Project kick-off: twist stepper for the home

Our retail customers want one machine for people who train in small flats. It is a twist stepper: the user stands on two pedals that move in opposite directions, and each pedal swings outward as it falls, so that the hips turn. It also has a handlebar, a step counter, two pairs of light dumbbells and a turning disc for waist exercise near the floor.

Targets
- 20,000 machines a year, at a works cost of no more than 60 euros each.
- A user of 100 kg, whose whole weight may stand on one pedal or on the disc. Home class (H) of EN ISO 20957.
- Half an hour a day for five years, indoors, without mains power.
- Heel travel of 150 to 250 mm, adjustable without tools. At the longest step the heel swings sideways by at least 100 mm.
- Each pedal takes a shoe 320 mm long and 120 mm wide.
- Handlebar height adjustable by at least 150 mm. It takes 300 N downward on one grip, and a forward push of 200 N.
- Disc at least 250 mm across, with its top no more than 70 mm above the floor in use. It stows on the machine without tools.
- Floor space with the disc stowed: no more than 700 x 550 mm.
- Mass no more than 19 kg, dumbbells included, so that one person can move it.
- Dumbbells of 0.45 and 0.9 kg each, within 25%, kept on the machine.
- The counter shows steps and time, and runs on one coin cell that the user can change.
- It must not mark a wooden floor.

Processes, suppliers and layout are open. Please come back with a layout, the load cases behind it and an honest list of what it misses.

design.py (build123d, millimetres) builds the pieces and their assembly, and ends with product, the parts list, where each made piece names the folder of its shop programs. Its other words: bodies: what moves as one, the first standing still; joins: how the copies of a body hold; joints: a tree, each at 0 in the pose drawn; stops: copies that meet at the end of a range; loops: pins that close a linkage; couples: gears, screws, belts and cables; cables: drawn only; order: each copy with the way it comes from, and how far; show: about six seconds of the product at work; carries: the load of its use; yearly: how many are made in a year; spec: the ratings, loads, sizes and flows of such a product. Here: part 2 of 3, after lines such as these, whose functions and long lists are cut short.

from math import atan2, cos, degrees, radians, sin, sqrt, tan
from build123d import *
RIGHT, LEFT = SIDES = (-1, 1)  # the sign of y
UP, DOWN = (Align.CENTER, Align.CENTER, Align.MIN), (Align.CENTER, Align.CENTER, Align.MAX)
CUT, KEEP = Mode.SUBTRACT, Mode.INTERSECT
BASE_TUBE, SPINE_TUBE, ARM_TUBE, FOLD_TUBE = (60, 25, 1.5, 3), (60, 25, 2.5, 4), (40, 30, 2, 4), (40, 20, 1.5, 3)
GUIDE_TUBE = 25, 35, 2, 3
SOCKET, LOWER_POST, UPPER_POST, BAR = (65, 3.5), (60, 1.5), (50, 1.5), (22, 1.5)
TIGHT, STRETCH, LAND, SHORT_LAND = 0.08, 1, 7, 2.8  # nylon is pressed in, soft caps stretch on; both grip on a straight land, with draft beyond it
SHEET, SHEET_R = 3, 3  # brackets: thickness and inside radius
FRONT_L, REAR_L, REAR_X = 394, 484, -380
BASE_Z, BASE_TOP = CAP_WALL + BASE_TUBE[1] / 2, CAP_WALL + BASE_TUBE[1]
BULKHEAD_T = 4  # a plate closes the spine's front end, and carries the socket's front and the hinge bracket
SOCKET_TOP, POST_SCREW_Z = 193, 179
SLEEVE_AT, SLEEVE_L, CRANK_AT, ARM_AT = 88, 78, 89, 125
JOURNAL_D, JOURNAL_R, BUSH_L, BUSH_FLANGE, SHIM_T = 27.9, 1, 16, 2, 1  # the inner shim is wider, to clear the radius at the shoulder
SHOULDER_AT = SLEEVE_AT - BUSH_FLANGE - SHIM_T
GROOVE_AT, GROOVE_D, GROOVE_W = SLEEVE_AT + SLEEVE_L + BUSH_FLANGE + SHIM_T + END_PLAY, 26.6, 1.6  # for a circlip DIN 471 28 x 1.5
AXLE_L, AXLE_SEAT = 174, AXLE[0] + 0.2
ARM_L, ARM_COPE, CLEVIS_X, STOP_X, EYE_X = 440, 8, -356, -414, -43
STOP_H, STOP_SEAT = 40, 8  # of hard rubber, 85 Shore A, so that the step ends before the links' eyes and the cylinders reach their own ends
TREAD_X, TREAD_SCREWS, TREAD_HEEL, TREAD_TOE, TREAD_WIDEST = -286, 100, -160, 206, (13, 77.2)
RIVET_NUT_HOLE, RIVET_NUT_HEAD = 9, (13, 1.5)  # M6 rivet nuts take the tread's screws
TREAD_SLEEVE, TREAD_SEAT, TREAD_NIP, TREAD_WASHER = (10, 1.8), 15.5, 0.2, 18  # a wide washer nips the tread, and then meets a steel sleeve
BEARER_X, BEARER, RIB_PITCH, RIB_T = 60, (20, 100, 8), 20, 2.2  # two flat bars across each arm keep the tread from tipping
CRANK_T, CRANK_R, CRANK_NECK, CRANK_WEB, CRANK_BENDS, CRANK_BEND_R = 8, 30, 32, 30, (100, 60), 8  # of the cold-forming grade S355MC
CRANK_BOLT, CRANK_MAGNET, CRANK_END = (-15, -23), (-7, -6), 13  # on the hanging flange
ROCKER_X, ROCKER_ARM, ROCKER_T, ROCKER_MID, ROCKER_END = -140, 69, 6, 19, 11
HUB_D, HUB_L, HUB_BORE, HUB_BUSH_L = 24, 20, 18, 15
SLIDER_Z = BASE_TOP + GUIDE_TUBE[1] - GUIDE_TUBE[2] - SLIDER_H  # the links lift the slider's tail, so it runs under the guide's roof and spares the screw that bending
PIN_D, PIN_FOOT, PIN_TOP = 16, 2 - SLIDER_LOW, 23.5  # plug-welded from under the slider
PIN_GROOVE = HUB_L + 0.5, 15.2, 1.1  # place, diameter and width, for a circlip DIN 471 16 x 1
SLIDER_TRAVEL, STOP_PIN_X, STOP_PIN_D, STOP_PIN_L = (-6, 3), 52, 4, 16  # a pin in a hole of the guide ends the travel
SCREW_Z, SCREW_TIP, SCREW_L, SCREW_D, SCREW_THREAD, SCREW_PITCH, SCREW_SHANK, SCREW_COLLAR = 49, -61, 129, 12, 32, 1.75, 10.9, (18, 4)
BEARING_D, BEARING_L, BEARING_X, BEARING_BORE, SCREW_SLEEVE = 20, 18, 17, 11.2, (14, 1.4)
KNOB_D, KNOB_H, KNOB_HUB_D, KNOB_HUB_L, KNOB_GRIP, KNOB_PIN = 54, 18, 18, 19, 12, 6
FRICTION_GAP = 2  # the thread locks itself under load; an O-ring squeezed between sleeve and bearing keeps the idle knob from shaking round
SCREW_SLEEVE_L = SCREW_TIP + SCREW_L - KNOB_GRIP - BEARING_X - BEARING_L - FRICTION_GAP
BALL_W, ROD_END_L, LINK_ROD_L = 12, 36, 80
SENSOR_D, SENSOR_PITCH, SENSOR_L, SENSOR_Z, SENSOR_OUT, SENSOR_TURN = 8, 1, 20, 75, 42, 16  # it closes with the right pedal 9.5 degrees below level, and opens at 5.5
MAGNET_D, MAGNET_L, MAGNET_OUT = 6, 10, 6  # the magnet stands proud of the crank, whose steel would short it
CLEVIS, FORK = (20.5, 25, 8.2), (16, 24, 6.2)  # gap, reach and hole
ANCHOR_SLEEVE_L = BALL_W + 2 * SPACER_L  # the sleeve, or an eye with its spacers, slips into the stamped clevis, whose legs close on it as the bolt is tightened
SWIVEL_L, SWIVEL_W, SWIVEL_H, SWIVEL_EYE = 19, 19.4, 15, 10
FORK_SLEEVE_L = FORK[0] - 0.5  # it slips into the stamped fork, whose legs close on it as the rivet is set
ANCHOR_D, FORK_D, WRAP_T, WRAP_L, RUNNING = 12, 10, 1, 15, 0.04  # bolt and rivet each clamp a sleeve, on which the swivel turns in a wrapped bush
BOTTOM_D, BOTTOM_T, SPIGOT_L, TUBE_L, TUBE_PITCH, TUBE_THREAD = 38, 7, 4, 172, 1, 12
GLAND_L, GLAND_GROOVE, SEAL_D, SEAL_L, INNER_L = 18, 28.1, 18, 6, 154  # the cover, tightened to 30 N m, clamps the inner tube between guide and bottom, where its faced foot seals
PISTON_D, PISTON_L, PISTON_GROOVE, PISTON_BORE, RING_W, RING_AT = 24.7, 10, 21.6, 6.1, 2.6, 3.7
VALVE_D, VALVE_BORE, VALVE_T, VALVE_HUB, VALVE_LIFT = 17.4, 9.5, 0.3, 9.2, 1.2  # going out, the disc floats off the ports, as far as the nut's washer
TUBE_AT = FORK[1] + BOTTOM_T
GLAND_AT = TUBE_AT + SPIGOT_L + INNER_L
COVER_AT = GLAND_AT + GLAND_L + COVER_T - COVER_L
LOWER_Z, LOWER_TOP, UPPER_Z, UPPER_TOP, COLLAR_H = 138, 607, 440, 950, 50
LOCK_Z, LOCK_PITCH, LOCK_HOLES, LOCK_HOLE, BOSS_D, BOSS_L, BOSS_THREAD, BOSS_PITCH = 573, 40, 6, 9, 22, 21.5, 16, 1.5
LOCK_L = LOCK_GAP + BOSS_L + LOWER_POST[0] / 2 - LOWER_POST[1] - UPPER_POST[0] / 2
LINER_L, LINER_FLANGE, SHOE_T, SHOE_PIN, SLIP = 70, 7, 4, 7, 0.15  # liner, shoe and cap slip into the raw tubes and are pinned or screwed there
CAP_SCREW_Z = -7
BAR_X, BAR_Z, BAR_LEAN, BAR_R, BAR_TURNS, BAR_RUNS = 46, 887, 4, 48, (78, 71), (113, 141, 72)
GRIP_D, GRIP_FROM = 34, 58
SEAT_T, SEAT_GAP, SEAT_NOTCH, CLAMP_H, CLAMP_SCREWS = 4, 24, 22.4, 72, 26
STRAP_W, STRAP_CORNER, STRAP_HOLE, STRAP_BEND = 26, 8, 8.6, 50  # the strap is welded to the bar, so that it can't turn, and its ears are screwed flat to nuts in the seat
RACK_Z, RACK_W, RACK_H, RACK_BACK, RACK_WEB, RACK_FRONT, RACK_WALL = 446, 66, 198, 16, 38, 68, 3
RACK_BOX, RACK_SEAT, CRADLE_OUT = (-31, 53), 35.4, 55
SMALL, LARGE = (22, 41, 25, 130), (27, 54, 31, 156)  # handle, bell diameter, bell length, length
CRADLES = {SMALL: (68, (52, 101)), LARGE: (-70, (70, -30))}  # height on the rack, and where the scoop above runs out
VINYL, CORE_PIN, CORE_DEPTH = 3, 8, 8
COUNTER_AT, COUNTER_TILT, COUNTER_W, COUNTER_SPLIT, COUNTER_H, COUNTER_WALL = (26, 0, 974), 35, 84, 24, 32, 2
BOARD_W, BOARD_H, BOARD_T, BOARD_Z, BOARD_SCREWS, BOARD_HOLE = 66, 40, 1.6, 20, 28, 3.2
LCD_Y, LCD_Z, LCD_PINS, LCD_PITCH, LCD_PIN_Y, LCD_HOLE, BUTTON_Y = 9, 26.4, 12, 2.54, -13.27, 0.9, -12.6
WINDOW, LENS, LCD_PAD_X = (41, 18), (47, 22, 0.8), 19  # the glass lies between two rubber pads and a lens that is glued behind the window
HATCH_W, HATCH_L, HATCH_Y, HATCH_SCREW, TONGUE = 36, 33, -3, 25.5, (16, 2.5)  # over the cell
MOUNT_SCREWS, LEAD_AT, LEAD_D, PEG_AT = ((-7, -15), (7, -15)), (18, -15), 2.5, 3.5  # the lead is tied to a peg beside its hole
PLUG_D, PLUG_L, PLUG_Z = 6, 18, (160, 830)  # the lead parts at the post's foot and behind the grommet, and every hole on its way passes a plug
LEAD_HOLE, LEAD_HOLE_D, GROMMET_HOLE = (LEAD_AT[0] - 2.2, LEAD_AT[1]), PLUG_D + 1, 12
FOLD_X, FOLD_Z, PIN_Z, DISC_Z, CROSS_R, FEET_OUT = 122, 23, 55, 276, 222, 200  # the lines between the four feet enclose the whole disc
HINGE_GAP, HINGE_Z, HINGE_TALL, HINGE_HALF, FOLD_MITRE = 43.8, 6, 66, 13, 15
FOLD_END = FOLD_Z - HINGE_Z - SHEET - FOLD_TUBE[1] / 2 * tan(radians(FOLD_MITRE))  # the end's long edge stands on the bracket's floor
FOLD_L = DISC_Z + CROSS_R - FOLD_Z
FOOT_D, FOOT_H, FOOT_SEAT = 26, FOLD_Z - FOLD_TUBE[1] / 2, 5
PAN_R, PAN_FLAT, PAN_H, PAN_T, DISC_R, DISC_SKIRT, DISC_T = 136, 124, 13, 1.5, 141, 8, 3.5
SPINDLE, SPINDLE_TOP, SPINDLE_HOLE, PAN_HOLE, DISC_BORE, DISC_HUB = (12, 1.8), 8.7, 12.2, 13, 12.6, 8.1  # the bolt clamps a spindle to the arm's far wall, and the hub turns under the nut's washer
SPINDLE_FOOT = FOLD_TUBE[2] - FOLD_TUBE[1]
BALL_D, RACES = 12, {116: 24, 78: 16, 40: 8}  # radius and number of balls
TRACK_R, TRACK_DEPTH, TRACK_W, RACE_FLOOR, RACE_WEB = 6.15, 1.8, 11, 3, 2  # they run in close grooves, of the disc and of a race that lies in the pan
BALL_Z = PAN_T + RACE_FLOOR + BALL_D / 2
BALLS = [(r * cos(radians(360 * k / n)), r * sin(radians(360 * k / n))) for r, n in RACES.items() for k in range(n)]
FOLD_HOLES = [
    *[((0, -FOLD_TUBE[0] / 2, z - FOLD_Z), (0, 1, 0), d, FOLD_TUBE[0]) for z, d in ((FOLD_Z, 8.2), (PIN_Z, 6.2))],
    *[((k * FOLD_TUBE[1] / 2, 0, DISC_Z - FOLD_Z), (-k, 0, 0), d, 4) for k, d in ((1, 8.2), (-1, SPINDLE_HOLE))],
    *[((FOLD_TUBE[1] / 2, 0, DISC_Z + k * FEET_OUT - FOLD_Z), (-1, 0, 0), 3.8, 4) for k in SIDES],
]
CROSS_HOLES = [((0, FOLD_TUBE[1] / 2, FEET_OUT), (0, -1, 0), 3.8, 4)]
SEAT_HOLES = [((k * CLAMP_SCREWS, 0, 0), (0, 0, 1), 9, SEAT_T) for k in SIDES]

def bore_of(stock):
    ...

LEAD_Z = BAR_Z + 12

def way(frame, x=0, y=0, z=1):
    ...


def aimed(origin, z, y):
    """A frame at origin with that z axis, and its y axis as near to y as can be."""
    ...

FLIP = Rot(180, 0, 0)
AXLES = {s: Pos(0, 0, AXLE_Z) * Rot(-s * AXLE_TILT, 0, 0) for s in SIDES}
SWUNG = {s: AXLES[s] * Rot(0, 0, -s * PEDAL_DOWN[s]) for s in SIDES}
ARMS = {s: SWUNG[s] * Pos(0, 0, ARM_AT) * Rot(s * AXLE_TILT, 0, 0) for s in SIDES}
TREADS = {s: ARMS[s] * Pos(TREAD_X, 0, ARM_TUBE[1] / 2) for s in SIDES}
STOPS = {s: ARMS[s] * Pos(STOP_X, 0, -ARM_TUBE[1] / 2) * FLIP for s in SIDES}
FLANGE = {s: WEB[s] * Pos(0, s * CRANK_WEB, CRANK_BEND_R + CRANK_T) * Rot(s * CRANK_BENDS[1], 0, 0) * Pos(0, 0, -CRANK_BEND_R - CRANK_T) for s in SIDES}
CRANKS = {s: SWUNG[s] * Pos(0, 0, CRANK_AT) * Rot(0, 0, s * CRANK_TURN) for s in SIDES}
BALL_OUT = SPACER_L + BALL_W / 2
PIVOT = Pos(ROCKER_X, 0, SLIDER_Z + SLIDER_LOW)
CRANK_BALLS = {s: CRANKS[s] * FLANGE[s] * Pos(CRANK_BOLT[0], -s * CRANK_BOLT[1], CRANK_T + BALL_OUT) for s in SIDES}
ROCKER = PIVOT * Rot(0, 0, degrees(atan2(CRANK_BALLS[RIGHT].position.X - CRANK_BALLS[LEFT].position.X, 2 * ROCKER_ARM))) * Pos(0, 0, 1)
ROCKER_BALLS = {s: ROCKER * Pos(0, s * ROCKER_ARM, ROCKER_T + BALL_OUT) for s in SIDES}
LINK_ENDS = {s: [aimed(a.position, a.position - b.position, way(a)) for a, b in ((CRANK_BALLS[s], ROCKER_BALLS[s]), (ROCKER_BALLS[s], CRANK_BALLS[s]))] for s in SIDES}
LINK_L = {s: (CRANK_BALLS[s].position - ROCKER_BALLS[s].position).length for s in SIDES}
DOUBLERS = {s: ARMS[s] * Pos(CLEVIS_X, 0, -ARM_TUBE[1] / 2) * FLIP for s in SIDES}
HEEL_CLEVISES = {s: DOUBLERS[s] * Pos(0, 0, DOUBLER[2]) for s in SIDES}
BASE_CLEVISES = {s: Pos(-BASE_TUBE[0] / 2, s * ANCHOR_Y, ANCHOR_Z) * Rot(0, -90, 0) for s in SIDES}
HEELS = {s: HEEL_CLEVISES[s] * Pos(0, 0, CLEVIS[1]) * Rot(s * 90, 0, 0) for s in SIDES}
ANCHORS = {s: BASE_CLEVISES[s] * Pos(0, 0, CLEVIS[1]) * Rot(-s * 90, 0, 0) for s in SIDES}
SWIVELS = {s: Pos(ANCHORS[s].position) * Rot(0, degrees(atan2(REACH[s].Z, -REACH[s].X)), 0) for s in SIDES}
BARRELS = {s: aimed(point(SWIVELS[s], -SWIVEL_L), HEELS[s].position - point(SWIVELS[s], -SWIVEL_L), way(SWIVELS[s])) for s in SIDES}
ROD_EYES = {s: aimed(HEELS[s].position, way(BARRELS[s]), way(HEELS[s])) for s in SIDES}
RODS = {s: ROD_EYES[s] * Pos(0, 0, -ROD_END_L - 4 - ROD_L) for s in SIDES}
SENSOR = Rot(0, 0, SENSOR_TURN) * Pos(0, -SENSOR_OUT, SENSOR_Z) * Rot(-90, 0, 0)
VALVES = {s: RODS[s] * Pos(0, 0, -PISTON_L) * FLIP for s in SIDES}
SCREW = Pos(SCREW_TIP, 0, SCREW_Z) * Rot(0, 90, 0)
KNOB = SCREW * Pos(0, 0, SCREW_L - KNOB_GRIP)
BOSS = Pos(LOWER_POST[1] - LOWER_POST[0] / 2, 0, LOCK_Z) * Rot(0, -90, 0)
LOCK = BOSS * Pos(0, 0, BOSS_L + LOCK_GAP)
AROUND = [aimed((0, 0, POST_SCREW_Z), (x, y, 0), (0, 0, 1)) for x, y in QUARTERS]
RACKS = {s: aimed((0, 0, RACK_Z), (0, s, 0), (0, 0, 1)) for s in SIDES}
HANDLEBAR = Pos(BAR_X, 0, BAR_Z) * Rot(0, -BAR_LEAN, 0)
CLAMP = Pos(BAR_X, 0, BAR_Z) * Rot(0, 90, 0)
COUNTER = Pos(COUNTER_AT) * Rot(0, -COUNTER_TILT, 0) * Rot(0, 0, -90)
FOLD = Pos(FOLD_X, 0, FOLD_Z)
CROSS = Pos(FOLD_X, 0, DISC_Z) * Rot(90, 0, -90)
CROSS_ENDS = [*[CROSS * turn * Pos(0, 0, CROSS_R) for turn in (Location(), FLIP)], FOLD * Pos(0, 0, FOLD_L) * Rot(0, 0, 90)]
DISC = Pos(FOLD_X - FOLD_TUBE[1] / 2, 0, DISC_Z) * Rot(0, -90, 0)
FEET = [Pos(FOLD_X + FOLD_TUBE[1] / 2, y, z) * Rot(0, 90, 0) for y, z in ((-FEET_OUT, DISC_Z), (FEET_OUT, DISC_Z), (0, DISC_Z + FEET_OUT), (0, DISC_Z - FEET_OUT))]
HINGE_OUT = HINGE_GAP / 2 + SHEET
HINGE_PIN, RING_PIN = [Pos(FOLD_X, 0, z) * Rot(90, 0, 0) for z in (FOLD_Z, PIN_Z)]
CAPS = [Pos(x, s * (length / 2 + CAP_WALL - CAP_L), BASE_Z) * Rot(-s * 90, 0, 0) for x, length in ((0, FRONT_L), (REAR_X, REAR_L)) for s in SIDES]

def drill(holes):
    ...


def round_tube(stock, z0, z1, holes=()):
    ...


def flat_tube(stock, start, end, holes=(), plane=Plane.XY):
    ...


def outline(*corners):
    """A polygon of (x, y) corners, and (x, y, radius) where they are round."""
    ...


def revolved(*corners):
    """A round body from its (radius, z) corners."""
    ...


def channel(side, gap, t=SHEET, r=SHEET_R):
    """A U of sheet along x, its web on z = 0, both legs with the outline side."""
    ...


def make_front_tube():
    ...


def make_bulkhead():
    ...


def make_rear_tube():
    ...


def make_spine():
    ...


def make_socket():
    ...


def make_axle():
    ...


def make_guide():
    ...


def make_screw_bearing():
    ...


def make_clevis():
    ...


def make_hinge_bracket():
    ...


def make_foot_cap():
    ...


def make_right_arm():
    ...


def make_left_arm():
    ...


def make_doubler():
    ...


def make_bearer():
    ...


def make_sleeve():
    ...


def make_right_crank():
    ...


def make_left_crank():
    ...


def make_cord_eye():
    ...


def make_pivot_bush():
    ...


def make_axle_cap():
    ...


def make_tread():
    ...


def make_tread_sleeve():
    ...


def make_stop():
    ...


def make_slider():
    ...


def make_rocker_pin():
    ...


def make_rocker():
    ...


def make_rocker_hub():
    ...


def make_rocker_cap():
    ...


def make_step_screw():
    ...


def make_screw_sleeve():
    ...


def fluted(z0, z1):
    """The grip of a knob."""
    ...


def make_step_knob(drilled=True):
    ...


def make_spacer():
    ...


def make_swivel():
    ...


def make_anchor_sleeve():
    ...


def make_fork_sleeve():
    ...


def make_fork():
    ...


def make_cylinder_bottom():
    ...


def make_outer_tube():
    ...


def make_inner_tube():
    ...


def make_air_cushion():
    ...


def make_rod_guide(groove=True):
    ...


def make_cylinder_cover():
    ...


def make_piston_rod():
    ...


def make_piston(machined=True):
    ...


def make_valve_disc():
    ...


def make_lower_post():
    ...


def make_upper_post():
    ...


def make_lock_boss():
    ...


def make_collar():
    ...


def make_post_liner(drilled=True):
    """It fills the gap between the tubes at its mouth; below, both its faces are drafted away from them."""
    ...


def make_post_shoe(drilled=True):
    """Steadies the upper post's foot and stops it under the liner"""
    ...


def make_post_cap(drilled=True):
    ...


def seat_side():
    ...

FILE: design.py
def make_clamp_seat():
    with BuildPart() as seat:
        add(channel(seat_side(), SEAT_GAP, SEAT_T, SEAT_T))
        Cylinder(SEAT_NOTCH / 2, 2 * SEAT_GAP, rotation=(90, 0, 0), mode=CUT)
        drill(SEAT_HOLES)
    return seat.part

def make_clamp_strap():
    a, r, end = radians(STRAP_BEND), BAR[0] / 2, CLAMP_H / 2
    faces = [(t, (r + t) / cos(a), r + t, SHEET_R + SHEET - t) for t in (0, SHEET)]  # ear, peak, and the radii of both bends
    inner, outer = [[(-end, ear), ((ear - peak) / tan(a), ear, foot), (0, peak, crown), ((peak - ear) / tan(a), ear, foot), (end, ear)] for ear, peak, crown, foot in faces]
    with BuildPart() as strap:
        with BuildSketch():
            RectangleRounded(CLAMP_H, STRAP_W, STRAP_CORNER)
            with GridLocations(2 * CLAMP_SCREWS, 0, 2, 1):
                Circle(STRAP_HOLE / 2, mode=CUT)
        extrude(amount=BAR[0])
        with BuildSketch(Plane.XZ):
            add(outline(*inner, *outer[::-1]))
        extrude(amount=STRAP_W, both=True, mode=KEEP)
    return strap.part


def bar_path(start):
    """The left half of the handlebar's centre line, from y = start."""
    with BuildLine(Plane.YZ) as path:
        run = Line((start, 0), (BAR_RUNS[0], 0))
        for turn, length in zip(BAR_TURNS, BAR_RUNS[1:]):
            arc = JernArc(run @ 1, run % 1, BAR_R, turn)
            run = Line(arc @ 1, arc @ 1 + (arc % 1) * length)
    return Wire(path.edges())


def along_bar(start, d, bore):
    with BuildPart() as tube:
        with BuildSketch(Plane.XZ.offset(-start)):
            Circle(d / 2)
            Circle(bore / 2, mode=CUT)
        sweep(path=bar_path(start))
    return tube.part


def make_handlebar():
    with BuildPart() as bar:
        add(along_bar(0, BAR[0], 2 * bore_of(BAR)))
        mirror(about=Plane.XZ)
    return bar.part


# Racks and dumbbells
def cradle(size):
    """The notch that a dumbbell lies in, as (height, distance from the post's axis)."""
    (y, (out, top)), r = CRADLES[size], size[0] / 2
    lip = (y - r / 2, CRADLE_OUT + r * cos(radians(30)))
    with BuildSketch(Plane.YZ) as notch:
        with BuildLine():
            ThreePointArc(lip, (y - r, CRADLE_OUT), (y, CRADLE_OUT - r))
            TangentArc((y, CRADLE_OUT - r), (top, out), tangent=(1, 0))
            Polyline((top, out), (top, RACK_FRONT + 8), (lip[0], RACK_FRONT + 8), lip)
        make_face()
    return notch.sketch


def make_rack():
    low, high = RACK_BOX
    inside, screws = RACK_W - 2 * RACK_WALL, [(0, y) for y, _ in CRADLES.values()]
    with BuildPart() as rack:
        with BuildSketch(Plane.XY.offset(RACK_BACK)):
            RectangleRounded(RACK_W, RACK_H, 2)
        extrude(amount=RACK_FRONT - RACK_BACK, taper=1)
        with BuildSketch(Plane.XY.offset(RACK_WEB)), Locations((0, high + 50), (0, low - 50)):  # open between the side walls, above and below the box
            Rectangle(inside - 2, 100)
        extrude(amount=RACK_FRONT - RACK_WEB, taper=-1, mode=CUT)
        for y, length, top in ((0, RACK_H, RACK_WEB), ((low + high) / 2, high - low, RACK_FRONT)):  # hollow from behind
            with BuildSketch(Plane.XY.offset(RACK_BACK)), Locations((0, y)):
                Rectangle(inside, length - 2 * RACK_WALL)
            extrude(amount=top - RACK_WALL - RACK_BACK, taper=1, mode=CUT)
        with BuildSketch(Plane.XY.offset(RACK_FRONT)), Locations((0, (low + high) / 2)):
            RectangleRounded(38, 72, 4)
        extrude(amount=-1, mode=CUT)
        for size in CRADLES:
            extrude(cradle(size), RACK_W, both=True, mode=CUT)
        Cylinder(LOWER_POST[0] / 2, 2 * RACK_H, rotation=(90, 0, 0), mode=CUT)
        with Locations(*screws):
            add(revolved((2, LOWER_POST[0] / 2), (5, LOWER_POST[0] / 2), (7, RACK_WEB - RACK_WALL), (2, RACK_WEB - RACK_WALL)))
            add(revolved((0, RACK_BACK), (2, RACK_BACK), (2, RACK_SEAT), (4, RACK_SEAT), (4.2, RACK_WEB), (0, RACK_WEB)), mode=CUT)
    return rack.part


def dumbbell(size, inset=0):
    handle, bell, length, overall = size
    r, big, end, neck = handle / 2 - inset, bell / 2 - inset, overall / 2 - inset, overall / 2 - length + inset
    half = [(r, neck - 1, 3 + inset), (big, neck + 1, bell / 5 - inset), (big, end - 1.5, bell / 5 - inset), (5, end - 0.2), (0, end)]
    with BuildPart() as body:
        add(revolved(*[(c[0], -c[1], *c[2:]) for c in half[::-1]], *half), rotation=(0, 90, 0))
    return body.part


def core_holes(size):
    return [((k * (size[3] / 2 - VINYL), 0, 0), (-k, 0, 0), CORE_PIN, CORE_DEPTH) for k in SIDES]

def weight(size):
    with BuildPart() as iron:
        add(dumbbell(size, VINYL))
        with Locations(*[Plane(mouth, z_dir=along) for mouth, along, _, _ in core_holes(size)]):
            add(revolved((0, 0), (CORE_PIN / 2, 0), (CORE_PIN / 2, CORE_DEPTH), (0, CORE_DEPTH + 0.3 * CORE_PIN)), mode=CUT)
    return iron.part


def make_small_weight():
    return weight(SMALL)


def make_large_weight():
    return weight(LARGE)


def skin(size):
    with BuildPart() as vinyl:
        add(dumbbell(size))
        add(dumbbell(size, VINYL), mode=CUT)
        Cylinder(CORE_PIN / 2, size[3], rotation=(0, 90, 0), mode=CUT)  # moulded on, not dipped, so two pins enter the iron to hold it, and their holes are plugged
    return vinyl.part


def make_small_skin():
    return skin(SMALL)


def make_large_skin():
    return skin(LARGE)

# Counter
def counter_body(to, inset=0):
    """The housing from its split, where it is widest, up or down to a height."""
    half = COUNTER_W / 2
    with BuildPart() as body:
        with BuildSketch(Plane.XY.offset(COUNTER_SPLIT)) as plan:
            with BuildLine():
                Polyline((-half, 29), (-half, -25), (half, -25), (half, 29))
                ThreePointArc((half, 29), (0, 36), (-half, 29))
            make_face()
            fillet(plan.vertices(), 4)
            if inset:
                offset(amount=-inset)
        extrude(amount=to - COUNTER_SPLIT, taper=2)
    return body.part


def hatch_plan(gap=0):
    with BuildSketch() as plan:
        with Locations((0, HATCH_Y + HATCH_L / 2)):
            RectangleRounded(HATCH_W + 2 * gap, HATCH_L + 2 * gap, 3 + gap)
    return plan.sketch


def make_counter_back():
    with BuildPart() as shell:
        add(counter_body(0))
        add(counter_body(COUNTER_WALL, COUNTER_WALL), mode=CUT)
        with GridLocations(2 * BOARD_SCREWS, 0, 2, 1):  # screw wells that carry the board
            add(revolved((0, 1), (5.2, 1), (4.8, BOARD_Z), (0, BOARD_Z)))
            add(revolved((0, 0), (3.5, 0), (3.1, BOARD_Z - 2), (1.6, BOARD_Z - 2), (1.6, BOARD_Z), (0, BOARD_Z)), mode=CUT)
        with Locations((LEAD_AT[0] + PEG_AT, LEAD_AT[1], COUNTER_WALL)):
            Cone(LEAD_D / 2 + 0.05, LEAD_D / 2 - 0.05, 6, align=UP)
        drill([((*place, 0), (0, 0, 1), d, COUNTER_WALL) for place, d in (*[(p, 3.2) for p in MOUNT_SCREWS], (LEAD_HOLE, LEAD_HOLE_D))])
        with Locations((0, HATCH_SCREW + 1, COUNTER_WALL)):  # a ledge for the hatch, with its screw's boss
            Box(HATCH_W + 4, 10, COUNTER_WALL, align=UP)
        with Locations((0, HATCH_SCREW)):
            add(revolved((0, COUNTER_WALL), (3.2, COUNTER_WALL), (3, 12), (0, 12)))
            add(revolved((0, 0), (1.2, 0), (1.1, 10.5), (0, 10.5)), mode=CUT)
        extrude(hatch_plan(0.2), COUNTER_WALL, mode=CUT)
    return shell.part


def make_hatch():
    with BuildPart() as hatch:
        extrude(hatch_plan(), COUNTER_WALL)
        with Locations((0, HATCH_Y, COUNTER_WALL)):  # the tongue hooks behind the shell
            Box(TONGUE[0], 2 * TONGUE[1], 1.5, align=UP)
        drill([((0, HATCH_SCREW, 0), (0, 0, 1), 3.2, COUNTER_WALL)])
    return hatch.part


def lens_plan():
    with BuildSketch() as plan:
        RectangleRounded(*LENS[:2], 1)
    return plan.sketch


def make_lens():
    with BuildPart() as lens:
        extrude(lens_plan(), LENS[2])
    return lens.part


def make_counter_front():
    ceiling, board = COUNTER_H - COUNTER_WALL, BOARD_Z + BOARD_T
    with BuildPart() as shell:
        add(counter_body(COUNTER_H))
        fillet(shell.faces().sort_by(Axis.Z)[-1].edges(), 2)
        add(counter_body(ceiling, COUNTER_WALL), mode=CUT)
        with GridLocations(2 * BOARD_SCREWS, 0, 2, 1):
            add(revolved((1.2, board), (3, board), (3.2, ceiling), (1.1, ceiling)))
        with BuildSketch(Plane.XY.offset(ceiling)):  # window and button hole
            with Locations((0, LCD_Y + 1)):
                RectangleRounded(*WINDOW, 1)
            with Locations((0, BUTTON_Y)):
                Circle(3.9)
        extrude(amount=COUNTER_WALL, mode=CUT)
    return shell.part


def make_board():
    with BuildPart() as board:
        with BuildSketch():
            Rectangle(BOARD_W, BOARD_H)
            with GridLocations(2 * BOARD_SCREWS, 0, 2, 1):
                Circle(BOARD_HOLE / 2, mode=CUT)
            with Locations((0, LCD_Y + LCD_PIN_Y)), GridLocations(LCD_PITCH, 0, LCD_PINS, 1):
                Circle(LCD_HOLE / 2, mode=CUT)
        extrude(amount=BOARD_T)
    return board.part


# Waist disc
def make_fold_arm():
    w, h, wall, r = FOLD_TUBE
    with BuildPart() as arm:
        add(flat_tube((h, w, wall, r), -w, FOLD_L, FOLD_HOLES))
        split(bisect_by=Plane(Pos(0, 0, -FOLD_END) * Rot(0, -FOLD_MITRE, 0)))
    return arm.part


def make_cross_bar():
    return flat_tube(FOLD_TUBE, FOLD_TUBE[0] / 2, CROSS_R, CROSS_HOLES)


def pan_face(inset):
    """The lower disc's outside, or with inset its inside, from the axis to the rim."""
    slope = radians(20)
    knee = PAN_FLAT - inset * tan(slope / 2)
    return [(0, inset), (knee, inset, 10 - inset), (PAN_R - inset, inset + (PAN_R - inset - knee) * tan(slope), 7 - inset), (PAN_R - inset, PAN_H)]


def make_lower_disc():
    with BuildPart() as pan:
        add(revolved(*pan_face(0), *pan_face(PAN_T)[::-1]))
        Cylinder(PAN_HOLE / 2, PAN_T, align=UP, mode=CUT)
    return pan.part


def make_disc_spindle():
    return round_tube(SPINDLE, SPINDLE_FOOT, SPINDLE_TOP)


def tracks(root, side):
    """A grooved ridge for each ring of balls, from a face above them (side 1) or below (-1)."""
    lip = BALL_Z + side * (BALL_D / 2 - TRACK_DEPTH)
    with BuildPart() as ridges:
        with BuildSketch(Plane.XZ):
            for r in RACES:
                add(outline((r - TRACK_W / 2 - 0.2, root), (r - TRACK_W / 2, lip), (r + TRACK_W / 2, lip), (r + TRACK_W / 2 + 0.2, root)))
                with Locations((r, BALL_Z + side * (BALL_D / 2 - TRACK_R))):
                    Circle(TRACK_R, mode=CUT)
        revolve(axis=Axis.Z)
    return ridges.part


def make_race():
    with BuildPart() as race:
        add(round_tube((2 * max(RACES), max(RACES) - DISC_BORE / 2), PAN_T, PAN_T + RACE_WEB))
        add(tracks(PAN_T, -1))
    return race.part


def make_upper_disc():
    under = BALL_Z + BALL_D / 2
    top, hub = under + DISC_T, DISC_HUB
    with BuildPart() as disc:
        add(revolved((DISC_BORE / 2, hub - 3.5), (15.5, hub - 3.5), (16, under), (DISC_R - 3.3, under), (DISC_R - 3, DISC_SKIRT), (DISC_R, DISC_SKIRT), (DISC_R - 0.4, top, 3), (13, top, 2), (12.6, hub), (DISC_BORE / 2, hub)))
        add(tracks(under + 1, 1))
        with BuildSketch(Plane.XY.offset(top)):  # massage pips
            for r in (40, 65, 90, 115):
                with PolarLocations(r, r // 5):
                    Circle(2.5)
        extrude(amount=1)
    return disc.part


def make_ball_cage():
    """Keeps the balls spaced when the disc is folded up"""
    pocket = BALL_D / 2 + 0.3
    with BuildPart() as cage:
        with BuildSketch():
            for r in RACES:
                Circle(r + 4)
                Circle(r - 4, mode=CUT)
            with PolarLocations((min(RACES) + max(RACES)) / 2, 8):
                Rectangle(max(RACES) - min(RACES), 8)
        extrude(amount=2)
        with Locations(*BALLS):
            add(revolved((0, 0), (pocket + 2, 0), (pocket + 1.8, 6), (0, 6)))
            Cone(pocket, pocket + 0.1, 6, align=UP, mode=CUT)
    return cage.part


def make_foot():
    return revolved((2.5, 0), (FOOT_D / 2, 0), (FOOT_D / 2 - 0.5, FOOT_H, 3), (5, FOOT_H), (4.8, FOOT_SEAT), (2.5, FOOT_SEAT))


# Bought parts
def make_button_screw(d, length):
    head, height, key = {6: (10.5, 3.3, 4), 8: (14, 4.4, 5)}[d]
    with BuildPart() as screw:
        add(revolved((0, -length), (d / 2 - 0.6, -length), (d / 2, 0.6 - length), (d / 2, 0), (head / 2, 0), (head / 2, 0.15 * height), (0.36 * head, 0.8 * height, d / 2), (0.2 * head, height), (0, height)))
        with BuildSketch(Plane.XY.offset(height)):
            RegularPolygon(key / 2, 6, major_radius=False)
        extrude(amount=-0.6 * height, mode=CUT)
    return screw.part


def make_tapping_screw(d, length):
    head, height = 0.95 * d, 0.83 * d
    with BuildPart() as screw:
        add(revolved((0, -length), (0.1 * d, -length), (d / 2, 0.8 * d - length), (d / 2, 0), (head, 0), (head, height, 0.4 * d), (0, height)))
        with Locations((0, 0, height)), PolarLocations(0, 2, angular_range=180):
            Box(d, d / 5, height / 2, align=DOWN, mode=CUT)
    return screw.part


def make_nut(d, flats, height, collar=0):
    with BuildPart() as nut:
        with BuildSketch():
            RegularPolygon(flats / 2, 6, major_radius=False)
        extrude(amount=height)
        if collar:
            with Locations((0, 0, height)):
                Cone(0.47 * flats, 0.4 * flats, collar, align=UP)
        Cylinder(d / 2, height + collar, align=UP, mode=CUT)
    return nut.part


def make_washer(bore, outside, t):
    return round_tube((outside, (outside - bore) / 2), 0, t)


def make_curved_washer():
    with BuildPart() as washer:
        add(round_tube((18, 4.8), SOCKET[0] / 2 - 2, SOCKET[0] / 2 + 1.5))
        Cylinder(SOCKET[0] / 2, 20, rotation=(90, 0, 0), mode=CUT)
    return washer.part


def make_weld_nut():
    with BuildPart() as nut:
        Box(14, 14, 6.5, align=DOWN)
        Cylinder(4, 6.5, align=DOWN, mode=CUT)
    return nut.part


def make_rivet_nut():
    head, thick = RIVET_NUT_HEAD
    return revolved((3.6, thick), (head / 2, thick), (head / 2, 0), (4.45, 0), (4.45, -13.6), (4.05, -14), (3, -14), (3, -7.5), (3.6, -7.5))


def make_grommet():
    return revolved((4, 2), (8, 2, 0.8), (8, 0), (GROMMET_HOLE / 2, 0), (GROMMET_HOLE / 2, -1.5), (7.5, -1.5), (7.5, -3.5, 0.8), (4, -3.5))


def make_lead_plug():
    return revolved((0, -8), (1.25, -8), (1.25, 0), (PLUG_D / 2, 0), (PLUG_D / 2, PLUG_L, 1), (0, PLUG_L))


def make_lead_socket():
    return revolved((0, -PLUG_L), (PLUG_D / 2, -PLUG_L, 1), (PLUG_D / 2, 0), (1.25, 0), (1.25, -9), (0, -9))


def make_rivet():
    grip = FORK[0] + 2 * SHEET
    return revolved((0, 3.6), (4, 3.2, 3), (5.25, 0), (3, 0), (3, -grip), (5.25, -grip), (4, -grip - 3.2, 3), (0, -grip - 3.6))


def make_rod_end():
    with BuildPart() as body:
        Cylinder(11, 9, rotation=(90, 0, 0))
        fillet(body.edges().filter_by(GeomType.CIRCLE), 1.3)
        with BuildSketch(Plane.XY.offset(-ROD_END_L)):
            RegularPolygon(7, 6, major_radius=False)
        extrude(amount=5)
        with Locations((0, 0, -ROD_END_L)):
            Cylinder(6.25, ROD_END_L - 9.5, align=UP)
            Cylinder(4, 16, align=UP, mode=CUT)  # tapped M8
        Sphere(7.97, mode=CUT)
        with GridLocations(0, 9, 1, 2):
            Cylinder(8.8, 0.9, rotation=(90, 0, 0), mode=CUT)
    return body.part


def make_rod_end_ball():
    with BuildPart() as ball:
        Sphere(7.94)
        Box(20, 20, BALL_W, mode=KEEP)
        Cylinder(4, BALL_W, mode=CUT)
    return ball.part


def make_circlip(groove, t, back, lug):
    with BuildPart() as ring:
        with BuildSketch():
            with Locations((0, 0.2 * back)):
                Circle(groove / 2 + 0.8 * back)
            Rectangle(3 * lug, groove, align=(Align.CENTER, Align.MAX))
            Circle(groove / 2 + lug, mode=KEEP)
            Circle(groove / 2, mode=CUT)
            Rectangle(lug, groove, align=(Align.CENTER, Align.MAX), mode=CUT)
        extrude(amount=t)
    return ring.part


def make_wrapped_bush(shaft, top):
    out, bore = shaft / 2 + WRAP_T, shaft / 2
    with BuildPart() as bush:
        add(revolved((bore + 0.2, 0), (out - 0.22, 0), (out, 0.6), (out, top - 0.6), (out - 0.22, top), (bore + 0.2, top), (bore, top - 0.2), (bore, 0.2)))
        Box(0.23, 2 * out, top, align=(Align.CENTER, Align.MAX, Align.MIN), mode=CUT)
    return bush.part


def make_cable_tie():
    with BuildPart() as tie:
        with BuildSketch(Plane.XY.offset(1.1)), Locations((PEG_AT / 2, 0)):
            SlotCenterToCenter(PEG_AT, LEAD_D + 2)
            SlotCenterToCenter(PEG_AT, LEAD_D, mode=CUT)
        extrude(amount=2.5)
        with Locations((PEG_AT / 2, -LEAD_D / 2 - 0.5, 0)):
            Box(5, 3.6, 4.7, align=(Align.CENTER, Align.MAX, Align.MIN))
    return tie.part


def make_rod_seal():
    return revolved((5.3, 0), (8.7, 0), (9.3, -4.1), (8.7, -5), (7.9, -5), (7, -2.8), (6.1, -5), (5.3, -5), (4.7, -4.1))


def make_o_ring(bore, cord):
    with BuildPart() as ring:
        Torus((bore + cord) / 2, cord / 2)
    return ring.part


def make_ball():
    with BuildPart() as ball:
        Sphere(BALL_D / 2)
    return ball.part


def make_pin(d, z0, z1):
    return revolved((0, z0), (d / 2, z0), (d / 2, z1), (0, z1))


def make_cross_plug():
    w, h, wall, r = FOLD_TUBE
    with BuildPart() as plug:
        with BuildSketch():
            RectangleRounded(w, h, r)
        extrude(amount=5)
        fillet(plug.faces().sort_by(Axis.Z)[-1].edges(), 2)
        add(flat_tube((w - 2 * wall + TIGHT, h - 2 * wall + TIGHT, 1, r - wall + TIGHT / 2), -13, 0))
    return plug.part


def make_hole_plug():
    r = (CORE_PIN + STRETCH / 2) / 2
    return revolved((0, 0), (r, 0), (r, -9), (r - 0.5, -10), (r - 1.2, -10), (r - 1.2, -1.5), (0, -1.5))


def make_bar_plug():
    bore = bore_of(BAR) + TIGHT / 2
    return revolved((0, 2), (7, 2), (8, 4), (BAR[0] / 2 + 1, 4, 1.5), (BAR[0] / 2 + 1, 0), (bore, 0), (bore, -12), (bore - 1.6, -12), (bore - 1.6, 0), (0, 0))


def make_grip():
    return along_bar(GRIP_FROM, GRIP_D, BAR[0] - 2 * STRETCH)


def make_plunger_body():
    with BuildPart() as body:
        add(make_nut(8.06, 19, 8))
        add(round_tube((BOSS_THREAD, 3.97), -LOCK_L, 0))
    return body.part


def make_plunger():
    with BuildPart() as plunger:
        add(fluted(2, 32))
        add(revolved((0, 2), (KNOB_D / 2 - 6, 2), (KNOB_D / 2 - 6, 28), (8, 28), (8, 8), (0, 8)), mode=CUT)
        add(revolved((0, -34), (2.5, -34), (4, -32), (4, 9), (0, 9)))
    return plunger.part


def make_ring_pin():
    with BuildPart() as pin:
        add(revolved((0, -57), (2.1, -57), (3, -56.1), (3, 0), (5, 0), (5, 2), (3, 2), (3, 10, 0.8), (0, 10)))
        drill([((-3, 0, 7.25), (1, 0, 0), 2.5, 6)])
    return pin.part


def make_display():
    with BuildPart() as lcd:
        Box(45, 24, 2.8, align=UP)
        with Locations((0, LCD_PIN_Y, 1.3)), GridLocations(LCD_PITCH, 0, LCD_PINS, 1):
            Box(0.6, 0.3, 8.3, align=DOWN)
            Box(0.6, 2, 1.3, align=(Align.CENTER, Align.MIN, Align.MAX))
    return lcd.part


def make_switch_body():
    with BuildPart() as body:
        Box(12, 12, 3.5, align=UP)
        with Locations((0, 0, 3.5)):
            Cylinder(3.55, 1.3, align=DOWN, mode=CUT)
    return body.part


if __name__ == "__main__":
    cap, axle, clevis, sleeve, bush, spacer, tread = make_foot_cap(), make_axle(), make_clevis(), make_sleeve(), make_pivot_bush(), make_spacer(), make_tread()
    bolt, short_screw, tread_screw, rod_end, eye_ball = make_button_screw(8, 40), make_button_screw(8, 16), make_button_screw(6, 30), make_rod_end(), make_rod_end_ball()
    lock_nut, small_nut, jam_nut, washer, small_washer = make_nut(8, 13, 6.8, 2.4), make_nut(6, 10, 5.2, 1.8), make_nut(8, 13, 4), make_washer(8.4, 16, 1.6), make_washer(6.4, 12, 1.6)
    foot_screw, rack_screw, case_screw, ball, rack = make_tapping_screw(4.8, 16), make_tapping_screw(3.5, 9.5), make_tapping_screw(2.9, 9.5), make_ball(), make_rack()
    balls = [b[s] for b in (CRANK_BALLS, ROCKER_BALLS, HEELS) for s in SIDES]
    bolts = [*[(CRANK_BALLS[s], BALL_OUT, BALL_OUT + CRANK_T) for s in SIDES], *[(ROCKER_BALLS[s], BALL_OUT, BALL_OUT + ROCKER_T) for s in SIDES],
             *[(pin, CLEVIS[0] / 2 + SHEET, CLEVIS[0] / 2 + SHEET) for pin in (*HEELS.values(), *ANCHORS.values())]]
    bushes = [SWUNG[s] * end for s in SIDES for end in (Pos(0, 0, SLEEVE_AT - BUSH_FLANGE), Pos(0, 0, SLEEVE_AT + SLEEVE_L + BUSH_FLANGE) * FLIP)]
    eyes = [*LINK_ENDS[RIGHT], *LINK_ENDS[LEFT], *ROD_EYES.values()]
    cradles = {size: [RACKS[s] * Pos(0, CRADLES[size][0], CRADLE_OUT) for s in SIDES] for size in CRADLES}
    halves, tip = [HANDLEBAR * Rot(0, 0, 180), HANDLEBAR], bar_path(0)
    board, tread_screws = COUNTER * Pos(0, 0, BOARD_Z), [TREADS[s] * Pos(k * TREAD_SCREWS, 0, 0) for s in SIDES for k in SIDES]
    rivets = [BARRELS[s] * Rot(-90, 0, 0) for s in SIDES]
    ends = {size: [place * Rot(0, 90 * k, 0) * Pos(0, 0, size[3] / 2 - 0.2) for place in cradles[size] for k in SIDES] for size in CRADLES}
    assembly = Compound(children=[
        *[Pos(0, 0, BASE_Z) * Rot(-s * 90, 0, 0) * make_front_tube() for s in SIDES],  # Front tube
        Pos((BASE_TUBE[0] + BULKHEAD_T) / 2, 0, BASE_Z) * Rot(0, 0, 90) * make_bulkhead(),  # Bulkhead
        Pos(REAR_X, 0, BASE_Z) * Rot(90, 0, 0) * make_rear_tube(),  # Rear tube
        aimed((BASE_TUBE[0] / 2, 0, BASE_Z), (-1, 0, 0), (0, 0, 1)) * make_spine(),  # Spine

        Location() * make_socket(),  # Socket
        *[Rot(0, 0, turn) * AXLES[RIGHT] * axle for turn in (0, 180)],  # Axle
        aimed((-SOCKET[0] / 2, 0, BASE_TOP + GUIDE_TUBE[1] / 2), (-1, 0, 0), (0, 0, 1)) * make_guide(),  # Guide

        Pos(BEARING_X, 0, SCREW_Z) * Rot(0, 90, 0) * make_screw_bearing(),  # Screw bearing
        Pos(FOLD_X, 0, HINGE_Z) * make_hinge_bracket(),  # Hinge bracket
        *[place * clevis for place in (*HEEL_CLEVISES.values(), *BASE_CLEVISES.values())],  # Clevis
        *[place * Rot(0, 0, 90 + 90 * s) * cap for place, s in zip(CAPS, SIDES * 2)],  # Foot cap
        Pos(FOLD_X - 6, 0, HINGE_Z) * revolved((0, 0), (19, 0), (16, -HINGE_Z), (0, -HINGE_Z)),  # Hinge foot
        ARMS[RIGHT] * make_right_arm(),  # Right arm
        ARMS[LEFT] * make_left_arm(),  # Left arm
        CRANKS[RIGHT] * make_right_crank(),  # Right crank
        CRANKS[LEFT] * make_left_crank(),  # Left crank
        *[SWUNG[s] * Pos(0, 0, SLEEVE_AT) * sleeve for s in SIDES],  # Sleeve
        *[ARMS[s] * Pos(EYE_X, 0, ARM_TUBE[1] / 2) * make_cord_eye() for s in SIDES],  # Cord eye
        *[DOUBLERS[s] * make_doubler() for s in SIDES],  # Doubler
        *[TREADS[s] * Pos(k * BEARER_X, 0, 0) * make_bearer() for s in SIDES for k in SIDES],  # Bearer
        *[place * bush for place in bushes],  # Pivot bush
        *[AXLES[s] * Pos(0, 0, SHOULDER_AT) * make_washer(30, 42, SHIM_T) for s in SIDES],  # Shoulder shim
        *[AXLES[s] * Pos(0, 0, GROOVE_AT - SHIM_T - 0.1) * make_washer(28, 40, SHIM_T) for s in SIDES],  # Axle shim
        *[AXLES[s] * Pos(0, 0, GROOVE_AT + 0.1) * make_circlip(GROOVE_D, 1.5, 3.2, 4.7) for s in SIDES],  # Circlip
        *[AXLES[s] * Pos(0, 0, AXLE_L) * make_axle_cap() for s in SIDES],  # Axle cap
        *[TREADS[s] * tread for s in SIDES],  # Tread
        *[place * make_rivet_nut() for place in tread_screws],  # Tread nut
        *[place * Pos(0, 0, RIVET_NUT_HEAD[1]) * make_tread_sleeve() for place in tread_screws],  # Tread sleeve
        *[place * Pos(0, 0, TREAD_SEAT) * make_washer(6.4, TREAD_WASHER, 1.6) for place in tread_screws],  # Tread washer
        *[place * Pos(0, 0, TREAD_SEAT + 1.6) * tread_screw for place in tread_screws],  # Tread screw
        *[STOPS[s] * make_stop() for s in SIDES],  # Stop
        *[STOPS[s] * Pos(0, 0, STOP_SEAT) * foot_screw for s in SIDES],  # Stop screw
        CRANKS[RIGHT] * FLANGE[RIGHT] * Pos(*CRANK_MAGNET, -MAGNET_OUT) * make_pin(MAGNET_D, 0, MAGNET_L),  # Magnet
        SENSOR * make_pin(SENSOR_D, 0, SENSOR_L),  # Reed sensor
        SENSOR * Pos(0, 0, SENSOR_OUT - SOCKET[0] / 2) * FLIP * make_nut(SENSOR_D, 10, 2),  # Sensor nut
        Pos(ROCKER_X, 0, SLIDER_Z) * make_slider(),  # Slider
        Pos(ROCKER_X + STOP_PIN_X, GUIDE_TUBE[0] / 2, BASE_TOP + GUIDE_TUBE[1] / 2) * Rot(90, 0, 0) * round_tube((STOP_PIN_D, 0.8), 0, STOP_PIN_L),  # Stop pin
        ROCKER * make_rocker(),  # Rocker
        PIVOT * make_rocker_hub(),  # Rocker hub
        PIVOT * Pos(0, 0, HUB_L - HUB_BUSH_L - 1) * make_wrapped_bush(PIN_D, HUB_BUSH_L),  # Rocker bush
        PIVOT * make_rocker_pin(),  # Rocker pin
        PIVOT * Pos(0, 0, PIN_GROOVE[0] + 0.1) * make_circlip(PIN_GROOVE[1], 1, 2.2, 3.7),  # Rocker clip
        PIVOT * Pos(0, 0, 9) * make_rocker_cap(),  # Rocker cap
        SCREW * make_step_screw(),  # Step screw
        KNOB * Pos(0, 0, -SCREW_SLEEVE_L) * make_screw_sleeve(),  # Screw sleeve
        KNOB * Pos(0, 0, -SCREW_SLEEVE_L - FRICTION_GAP / 2) * make_o_ring(11, 2.5),  # Friction ring
        KNOB * make_step_knob(),  # Step knob
        KNOB * Pos(0, 0, KNOB_PIN) * Rot(90, 0, 0) * round_tube((4, 0.8), -8, 8),  # Knob pin
        *[place * rod_end for place in eyes],  # Rod end
        *[place * eye_ball for place in balls],  # Rod end ball
        *[place * Pos(0, 0, -ROD_END_L) * FLIP * jam_nut for place in eyes],  # Jam nut
        *[LINK_ENDS[s][0] * Pos(0, 0, (LINK_ROD_L - LINK_L[s]) / 2) * make_pin(8, -LINK_ROD_L, 0) for s in SIDES],  # Link rod
        *[place * turn * Pos(0, 0, -BALL_OUT) * spacer for place in balls for turn in (FLIP, Location())],  # Spacer
        *[place * Pos(0, 0, head) * bolt for place, head, _ in bolts],  # Bolt
        *[place * Pos(0, 0, -nut) * FLIP * lock_nut for place, _, nut in bolts],  # Lock nut
        *[SWIVELS[s] * Rot(90, 0, 0) * make_swivel() for s in SIDES],  # Swivel
        *[SWIVELS[s] * Rot(90, 0, 0) * Pos(0, 0, -WRAP_L / 2) * make_wrapped_bush(ANCHOR_D, WRAP_L) for s in SIDES],  # Anchor bush
        *[ANCHORS[s] * Pos(0, 0, -ANCHOR_SLEEVE_L / 2) * make_anchor_sleeve() for s in SIDES],  # Anchor sleeve
        *[SWIVELS[s] * Pos(-SWIVEL_L, 0, -WRAP_L / 2) * make_wrapped_bush(FORK_D, WRAP_L) for s in SIDES],  # Fork bush
        *[place * Pos(0, 0, -FORK_SLEEVE_L / 2) * make_fork_sleeve() for place in rivets],  # Fork sleeve
        *[place * Pos(0, 0, FORK[0] / 2 + SHEET) * make_rivet() for place in rivets],  # Rivet
        *[BARRELS[s] * Pos(0, 0, FORK[1]) * FLIP * make_fork() for s in SIDES],  # Fork
        *[BARRELS[s] * Pos(0, 0, FORK[1]) * make_cylinder_bottom() for s in SIDES],  # Cylinder bottom
        *[BARRELS[s] * Pos(0, 0, TUBE_AT) * make_outer_tube() for s in SIDES],  # Outer tube
        *[BARRELS[s] * Pos(0, 0, TUBE_AT + SPIGOT_L) * make_inner_tube() for s in SIDES],  # Inner tube
        *[BARRELS[s] * Pos(0, 0, TUBE_AT + SPIGOT_L + 2) * make_air_cushion() for s in SIDES],  # Air cushion
        *[BARRELS[s] * Pos(0, 0, GLAND_AT) * make_rod_guide() for s in SIDES],  # Rod guide
        *[BARRELS[s] * Pos(0, 0, GLAND_AT + RING_AT + RING_W / 2) * make_o_ring(28, 2) for s in SIDES],  # Guide ring
        *[BARRELS[s] * Pos(0, 0, GLAND_AT + GLAND_L) * make_rod_seal() for s in SIDES],  # Rod seal
        *[BARRELS[s] * Pos(0, 0, COVER_AT) * make_cylinder_cover() for s in SIDES],  # Cylinder cover
        *[RODS[s] * make_piston_rod() for s in SIDES],  # Piston rod
        *[RODS[s] * Pos(0, 0, -PISTON_L) * make_piston() for s in SIDES],  # Piston
        *[RODS[s] * Pos(0, 0, RING_AT + RING_W / 2 - PISTON_L) * make_o_ring(21.5, 2) for s in SIDES],  # Piston ring
        *[VALVES[s] * make_valve_disc() for s in SIDES],  # Valve disc
        *[VALVES[s] * Pos(0, 0, VALVE_T + VALVE_LIFT) * small_washer for s in SIDES],  # Piston washer
        *[VALVES[s] * Pos(0, 0, VALVE_T + VALVE_LIFT + 1.6) * small_nut for s in SIDES],  # Piston nut
        Location() * make_lower_post(),  # Lower post
        *[place * Pos(0, 0, sqrt(bore_of(LOWER_POST) ** 2 - 7 ** 2)) * make_weld_nut() for place in AROUND],  # Weld nut
        *[place * make_curved_washer() for place in AROUND],  # Curved washer
        *[place * Pos(0, 0, SOCKET[0] / 2 + 1.5) * short_screw for place in AROUND],  # Post screw
        Pos(0, 0, SOCKET_TOP) * make_collar(),  # Collar
        BOSS * make_lock_boss(),  # Lock boss
        LOCK * make_plunger_body(),  # Lock body
        LOCK * make_plunger(),  # Lock knob
        Pos(0, 0, LOWER_TOP) * make_post_liner(),  # Post liner
        Location() * make_upper_post(),  # Upper post
        Pos(UPPER_POST[0] / 2, 0, LEAD_Z) * Rot(0, 90, 0) * make_grommet(),  # Grommet
        *[Pos(0, 0, z) * turn * make_lead_plug() for z, turn in zip(PLUG_Z, (FLIP, Location()))],  # Lead plug
        *[Pos(0, 0, z) * turn * make_lead_socket() for z, turn in zip(PLUG_Z, (FLIP, Location()))],  # Lead socket
        Pos(0, 0, UPPER_Z) * make_post_shoe(),  # Post shoe
        Pos(0, 0, UPPER_Z + SHOE_PIN) * Rot(90, 0, 0) * round_tube((4, 0.8), -25, 25),  # Shoe pin
        Pos(0, 0, UPPER_TOP) * make_post_cap(),  # Post cap
        Pos(-UPPER_POST[0] / 2, 0, UPPER_TOP + CAP_SCREW_Z) * Rot(0, -90, 0) * case_screw,  # Cap screw
        CLAMP * FLIP * make_clamp_seat(),  # Clamp seat
        *[CLAMP * Pos(k * CLAMP_SCREWS, 0, -SEAT_T) * make_weld_nut() for k in SIDES],  # Clamp nut
        CLAMP * make_clamp_strap(),  # Clamp strap
        *[CLAMP * Pos(k * CLAMP_SCREWS, 0, SHEET) * short_screw for k in SIDES],  # Clamp screw
        HANDLEBAR * make_handlebar(),  # Handlebar
        *[half * make_grip() for half in halves],  # Grip
        *[half * aimed(tip @ 1, tip % 1, (1, 0, 0)) * make_bar_plug() for half in halves],  # Bar plug
        *[RACKS[s] * rack for s in SIDES],  # Rack
        *[RACKS[s] * Pos(0, y, RACK_SEAT) * rack_screw for s in SIDES for y, _ in CRADLES.values()],  # Rack screw
        *[place * make_small_weight() for place in cradles[SMALL]],  # Small weight
        *[place * make_small_skin() for place in cradles[SMALL]],  # Small skin
        *[place * make_large_weight() for place in cradles[LARGE]],  # Large weight
        *[place * make_large_skin() for place in cradles[LARGE]],  # Large skin
        *[place * make_hole_plug() for place in ends[SMALL]],  # Small plug
        *[place * make_hole_plug() for place in ends[LARGE]],  # Large plug
        COUNTER * make_counter_back(),  # Counter back
        COUNTER * make_counter_front(),  # Counter front
        COUNTER * Pos(0, LCD_Y + 1, COUNTER_H - COUNTER_WALL - LENS[2]) * make_lens(),  # Lens
        COUNTER * make_hatch(),  # Hatch
        COUNTER * Pos(0, HATCH_SCREW) * FLIP * case_screw,  # Hatch screw
        board * make_board(),  # Board
        COUNTER * Pos(0, LCD_Y, LCD_Z) * make_display(),  # Display
        *[board * Pos(k * LCD_PAD_X, LCD_Y + 1, BOARD_T) * FLIP * revolved((0, 0), (3, 0), (2.5, -5), (0, -5)) for k in SIDES],  # Display pad
        board * Pos(0, BUTTON_Y, BOARD_T) * make_switch_body(),  # Switch body
        board * Pos(0, BUTTON_Y, BOARD_T) * make_pin(7, 2.7, 12),  # Switch button

        *[board * Pos(k * BOARD_SCREWS, 0, -2) * FLIP * case_screw for k in SIDES],  # Case screw

        *[COUNTER * Pos(x, y, COUNTER_WALL) * case_screw for x, y in MOUNT_SCREWS],  # Mount screw
        COUNTER * Pos(*LEAD_AT, COUNTER_WALL) * make_cable_tie(),  # Cable tie
        FOLD * make_fold_arm(),  # Fold arm
        *[CROSS * turn * make_cross_bar() for turn in (Location(), Rot(0, 180, 0))],  # Cross bar
        *[place * make_cross_plug() for place in CROSS_ENDS],  # Cross plug
        *[place * make_foot() for place in FEET],  # Foot
        *[place * Pos(0, 0, FOOT_SEAT) * foot_screw for place in FEET],  # Foot screw
        HINGE_PIN * Pos(0, 0, HINGE_OUT) * make_button_screw(8, 60),  # Hinge bolt
        HINGE_PIN * Pos(0, 0, -HINGE_OUT) * FLIP * lock_nut,  # Hinge nut
        *[HINGE_PIN * turn * Pos(0, 0, FOLD_TUBE[0] / 2) * washer for turn in (Location(), FLIP)],  # Hinge washer
        RING_PIN * Pos(0, 0, HINGE_OUT) * make_ring_pin(),  # Ring pin
        RING_PIN * Pos(0, -11.6, HINGE_OUT + 7.25) * make_o_ring(22, 1.5),  # Pull ring
        DISC * make_lower_disc(),  # Lower disc
        DISC * make_race(),  # Race
        DISC * Pos(0, 0, PAN_T + RACE_FLOOR + TRACK_DEPTH) * make_ball_cage(),  # Ball cage
        *[DISC * Pos(x, y, BALL_Z) * ball for x, y in BALLS],  # Ball
        DISC * make_upper_disc(),  # Upper disc
        DISC * Pos(0, 0, -FOLD_TUBE[1]) * FLIP * make_button_screw(8, 40),  # Disc bolt
        DISC * make_disc_spindle(),  # Disc spindle
        DISC * Pos(0, 0, SPINDLE_TOP) * washer,  # Disc washer
        DISC * Pos(0, 0, SPINDLE_TOP + 1.6) * lock_nut,  # Disc nut
    ])


def copies(name, *numbers):
    return [f"{name}-{n}" for n in numbers]


def made(material, finish, *names, **more):
    return {name: {"folder": name.lower().replace(" ", "_"), "material": material, "finish": finish, **more} for name in names}


def bought(what, *names, **more):
    return {name: {"bought": what, **more} for name in names}


def thread(male, d, pitch, z0, z1):
    return {"male": male, "d": d, "pitch": pitch, "from": [0, 0, z0], "to": [0, 0, z1]}


def put(names, direction=None, travel=40, **more):
    names = [names] if isinstance(names, str) else names
    step = {"put": [n if n[0] == "@" or n[-1].isdigit() else f"{n}-1" for n in names], **more}
    return step if direction is None else {**step, "from": tuple(direction), "travel": travel}


def group(name, *steps):
    return {"group": name, "steps": list(steps)}


def joint(name, kind, on, moves, frame, axis=(0, 0, 1), **more):
    return {"name": name, "type": kind, "on": on, "moves": moves, "at": tuple(frame.position), "axis": tuple(way(frame, *axis)), **more}


def pair(s):
    """The name of a side, and the number of its copies where each side has one."""
    return ("right", 1) if s == RIGHT else ("left", 2)


def side_bodies(s):
    side, n = pair(s)
    one, two = lambda *names: [f"{name}-{n}" for name in names], (2 * n - 1, 2 * n)
    return {
        f"{side} pedal": [f"{side.title()} arm-1", f"{side.title()} crank-1", *one("Sleeve", "Cord eye", "Doubler", "Clevis", "Tread", "Stop", "Stop screw"), *["Magnet-1"] * (s == RIGHT),
                          *[c for name in ("Pivot bush", "Bearer", "Tread screw", "Tread washer", "Tread sleeve", "Tread nut", "Spacer") for c in copies(name, *two)], *copies("Spacer", 2 * n + 7, 2 * n + 8),
                          *[c for name in ("Rod end ball", "Bolt", "Lock nut") for c in copies(name, n, n + 4)]],
        f"{side} link": [*copies("Rod end", *two), *copies("Jam nut", *two), *one("Link rod")],
        f"{side} swivel": one("Swivel", "Anchor bush", "Fork bush"),
        f"{side} cylinder": one("Rivet", "Fork sleeve", "Fork", "Cylinder bottom", "Outer tube", "Inner tube", "Air cushion", "Rod guide", "Guide ring", "Rod seal", "Cylinder cover"),
        f"{side} rod": [*one("Piston rod", "Piston", "Piston ring", "Piston washer", "Piston nut"), f"Rod end-{n + 4}", f"Jam nut-{n + 4}"],
        f"{side} valve": one("Valve disc"),
    }
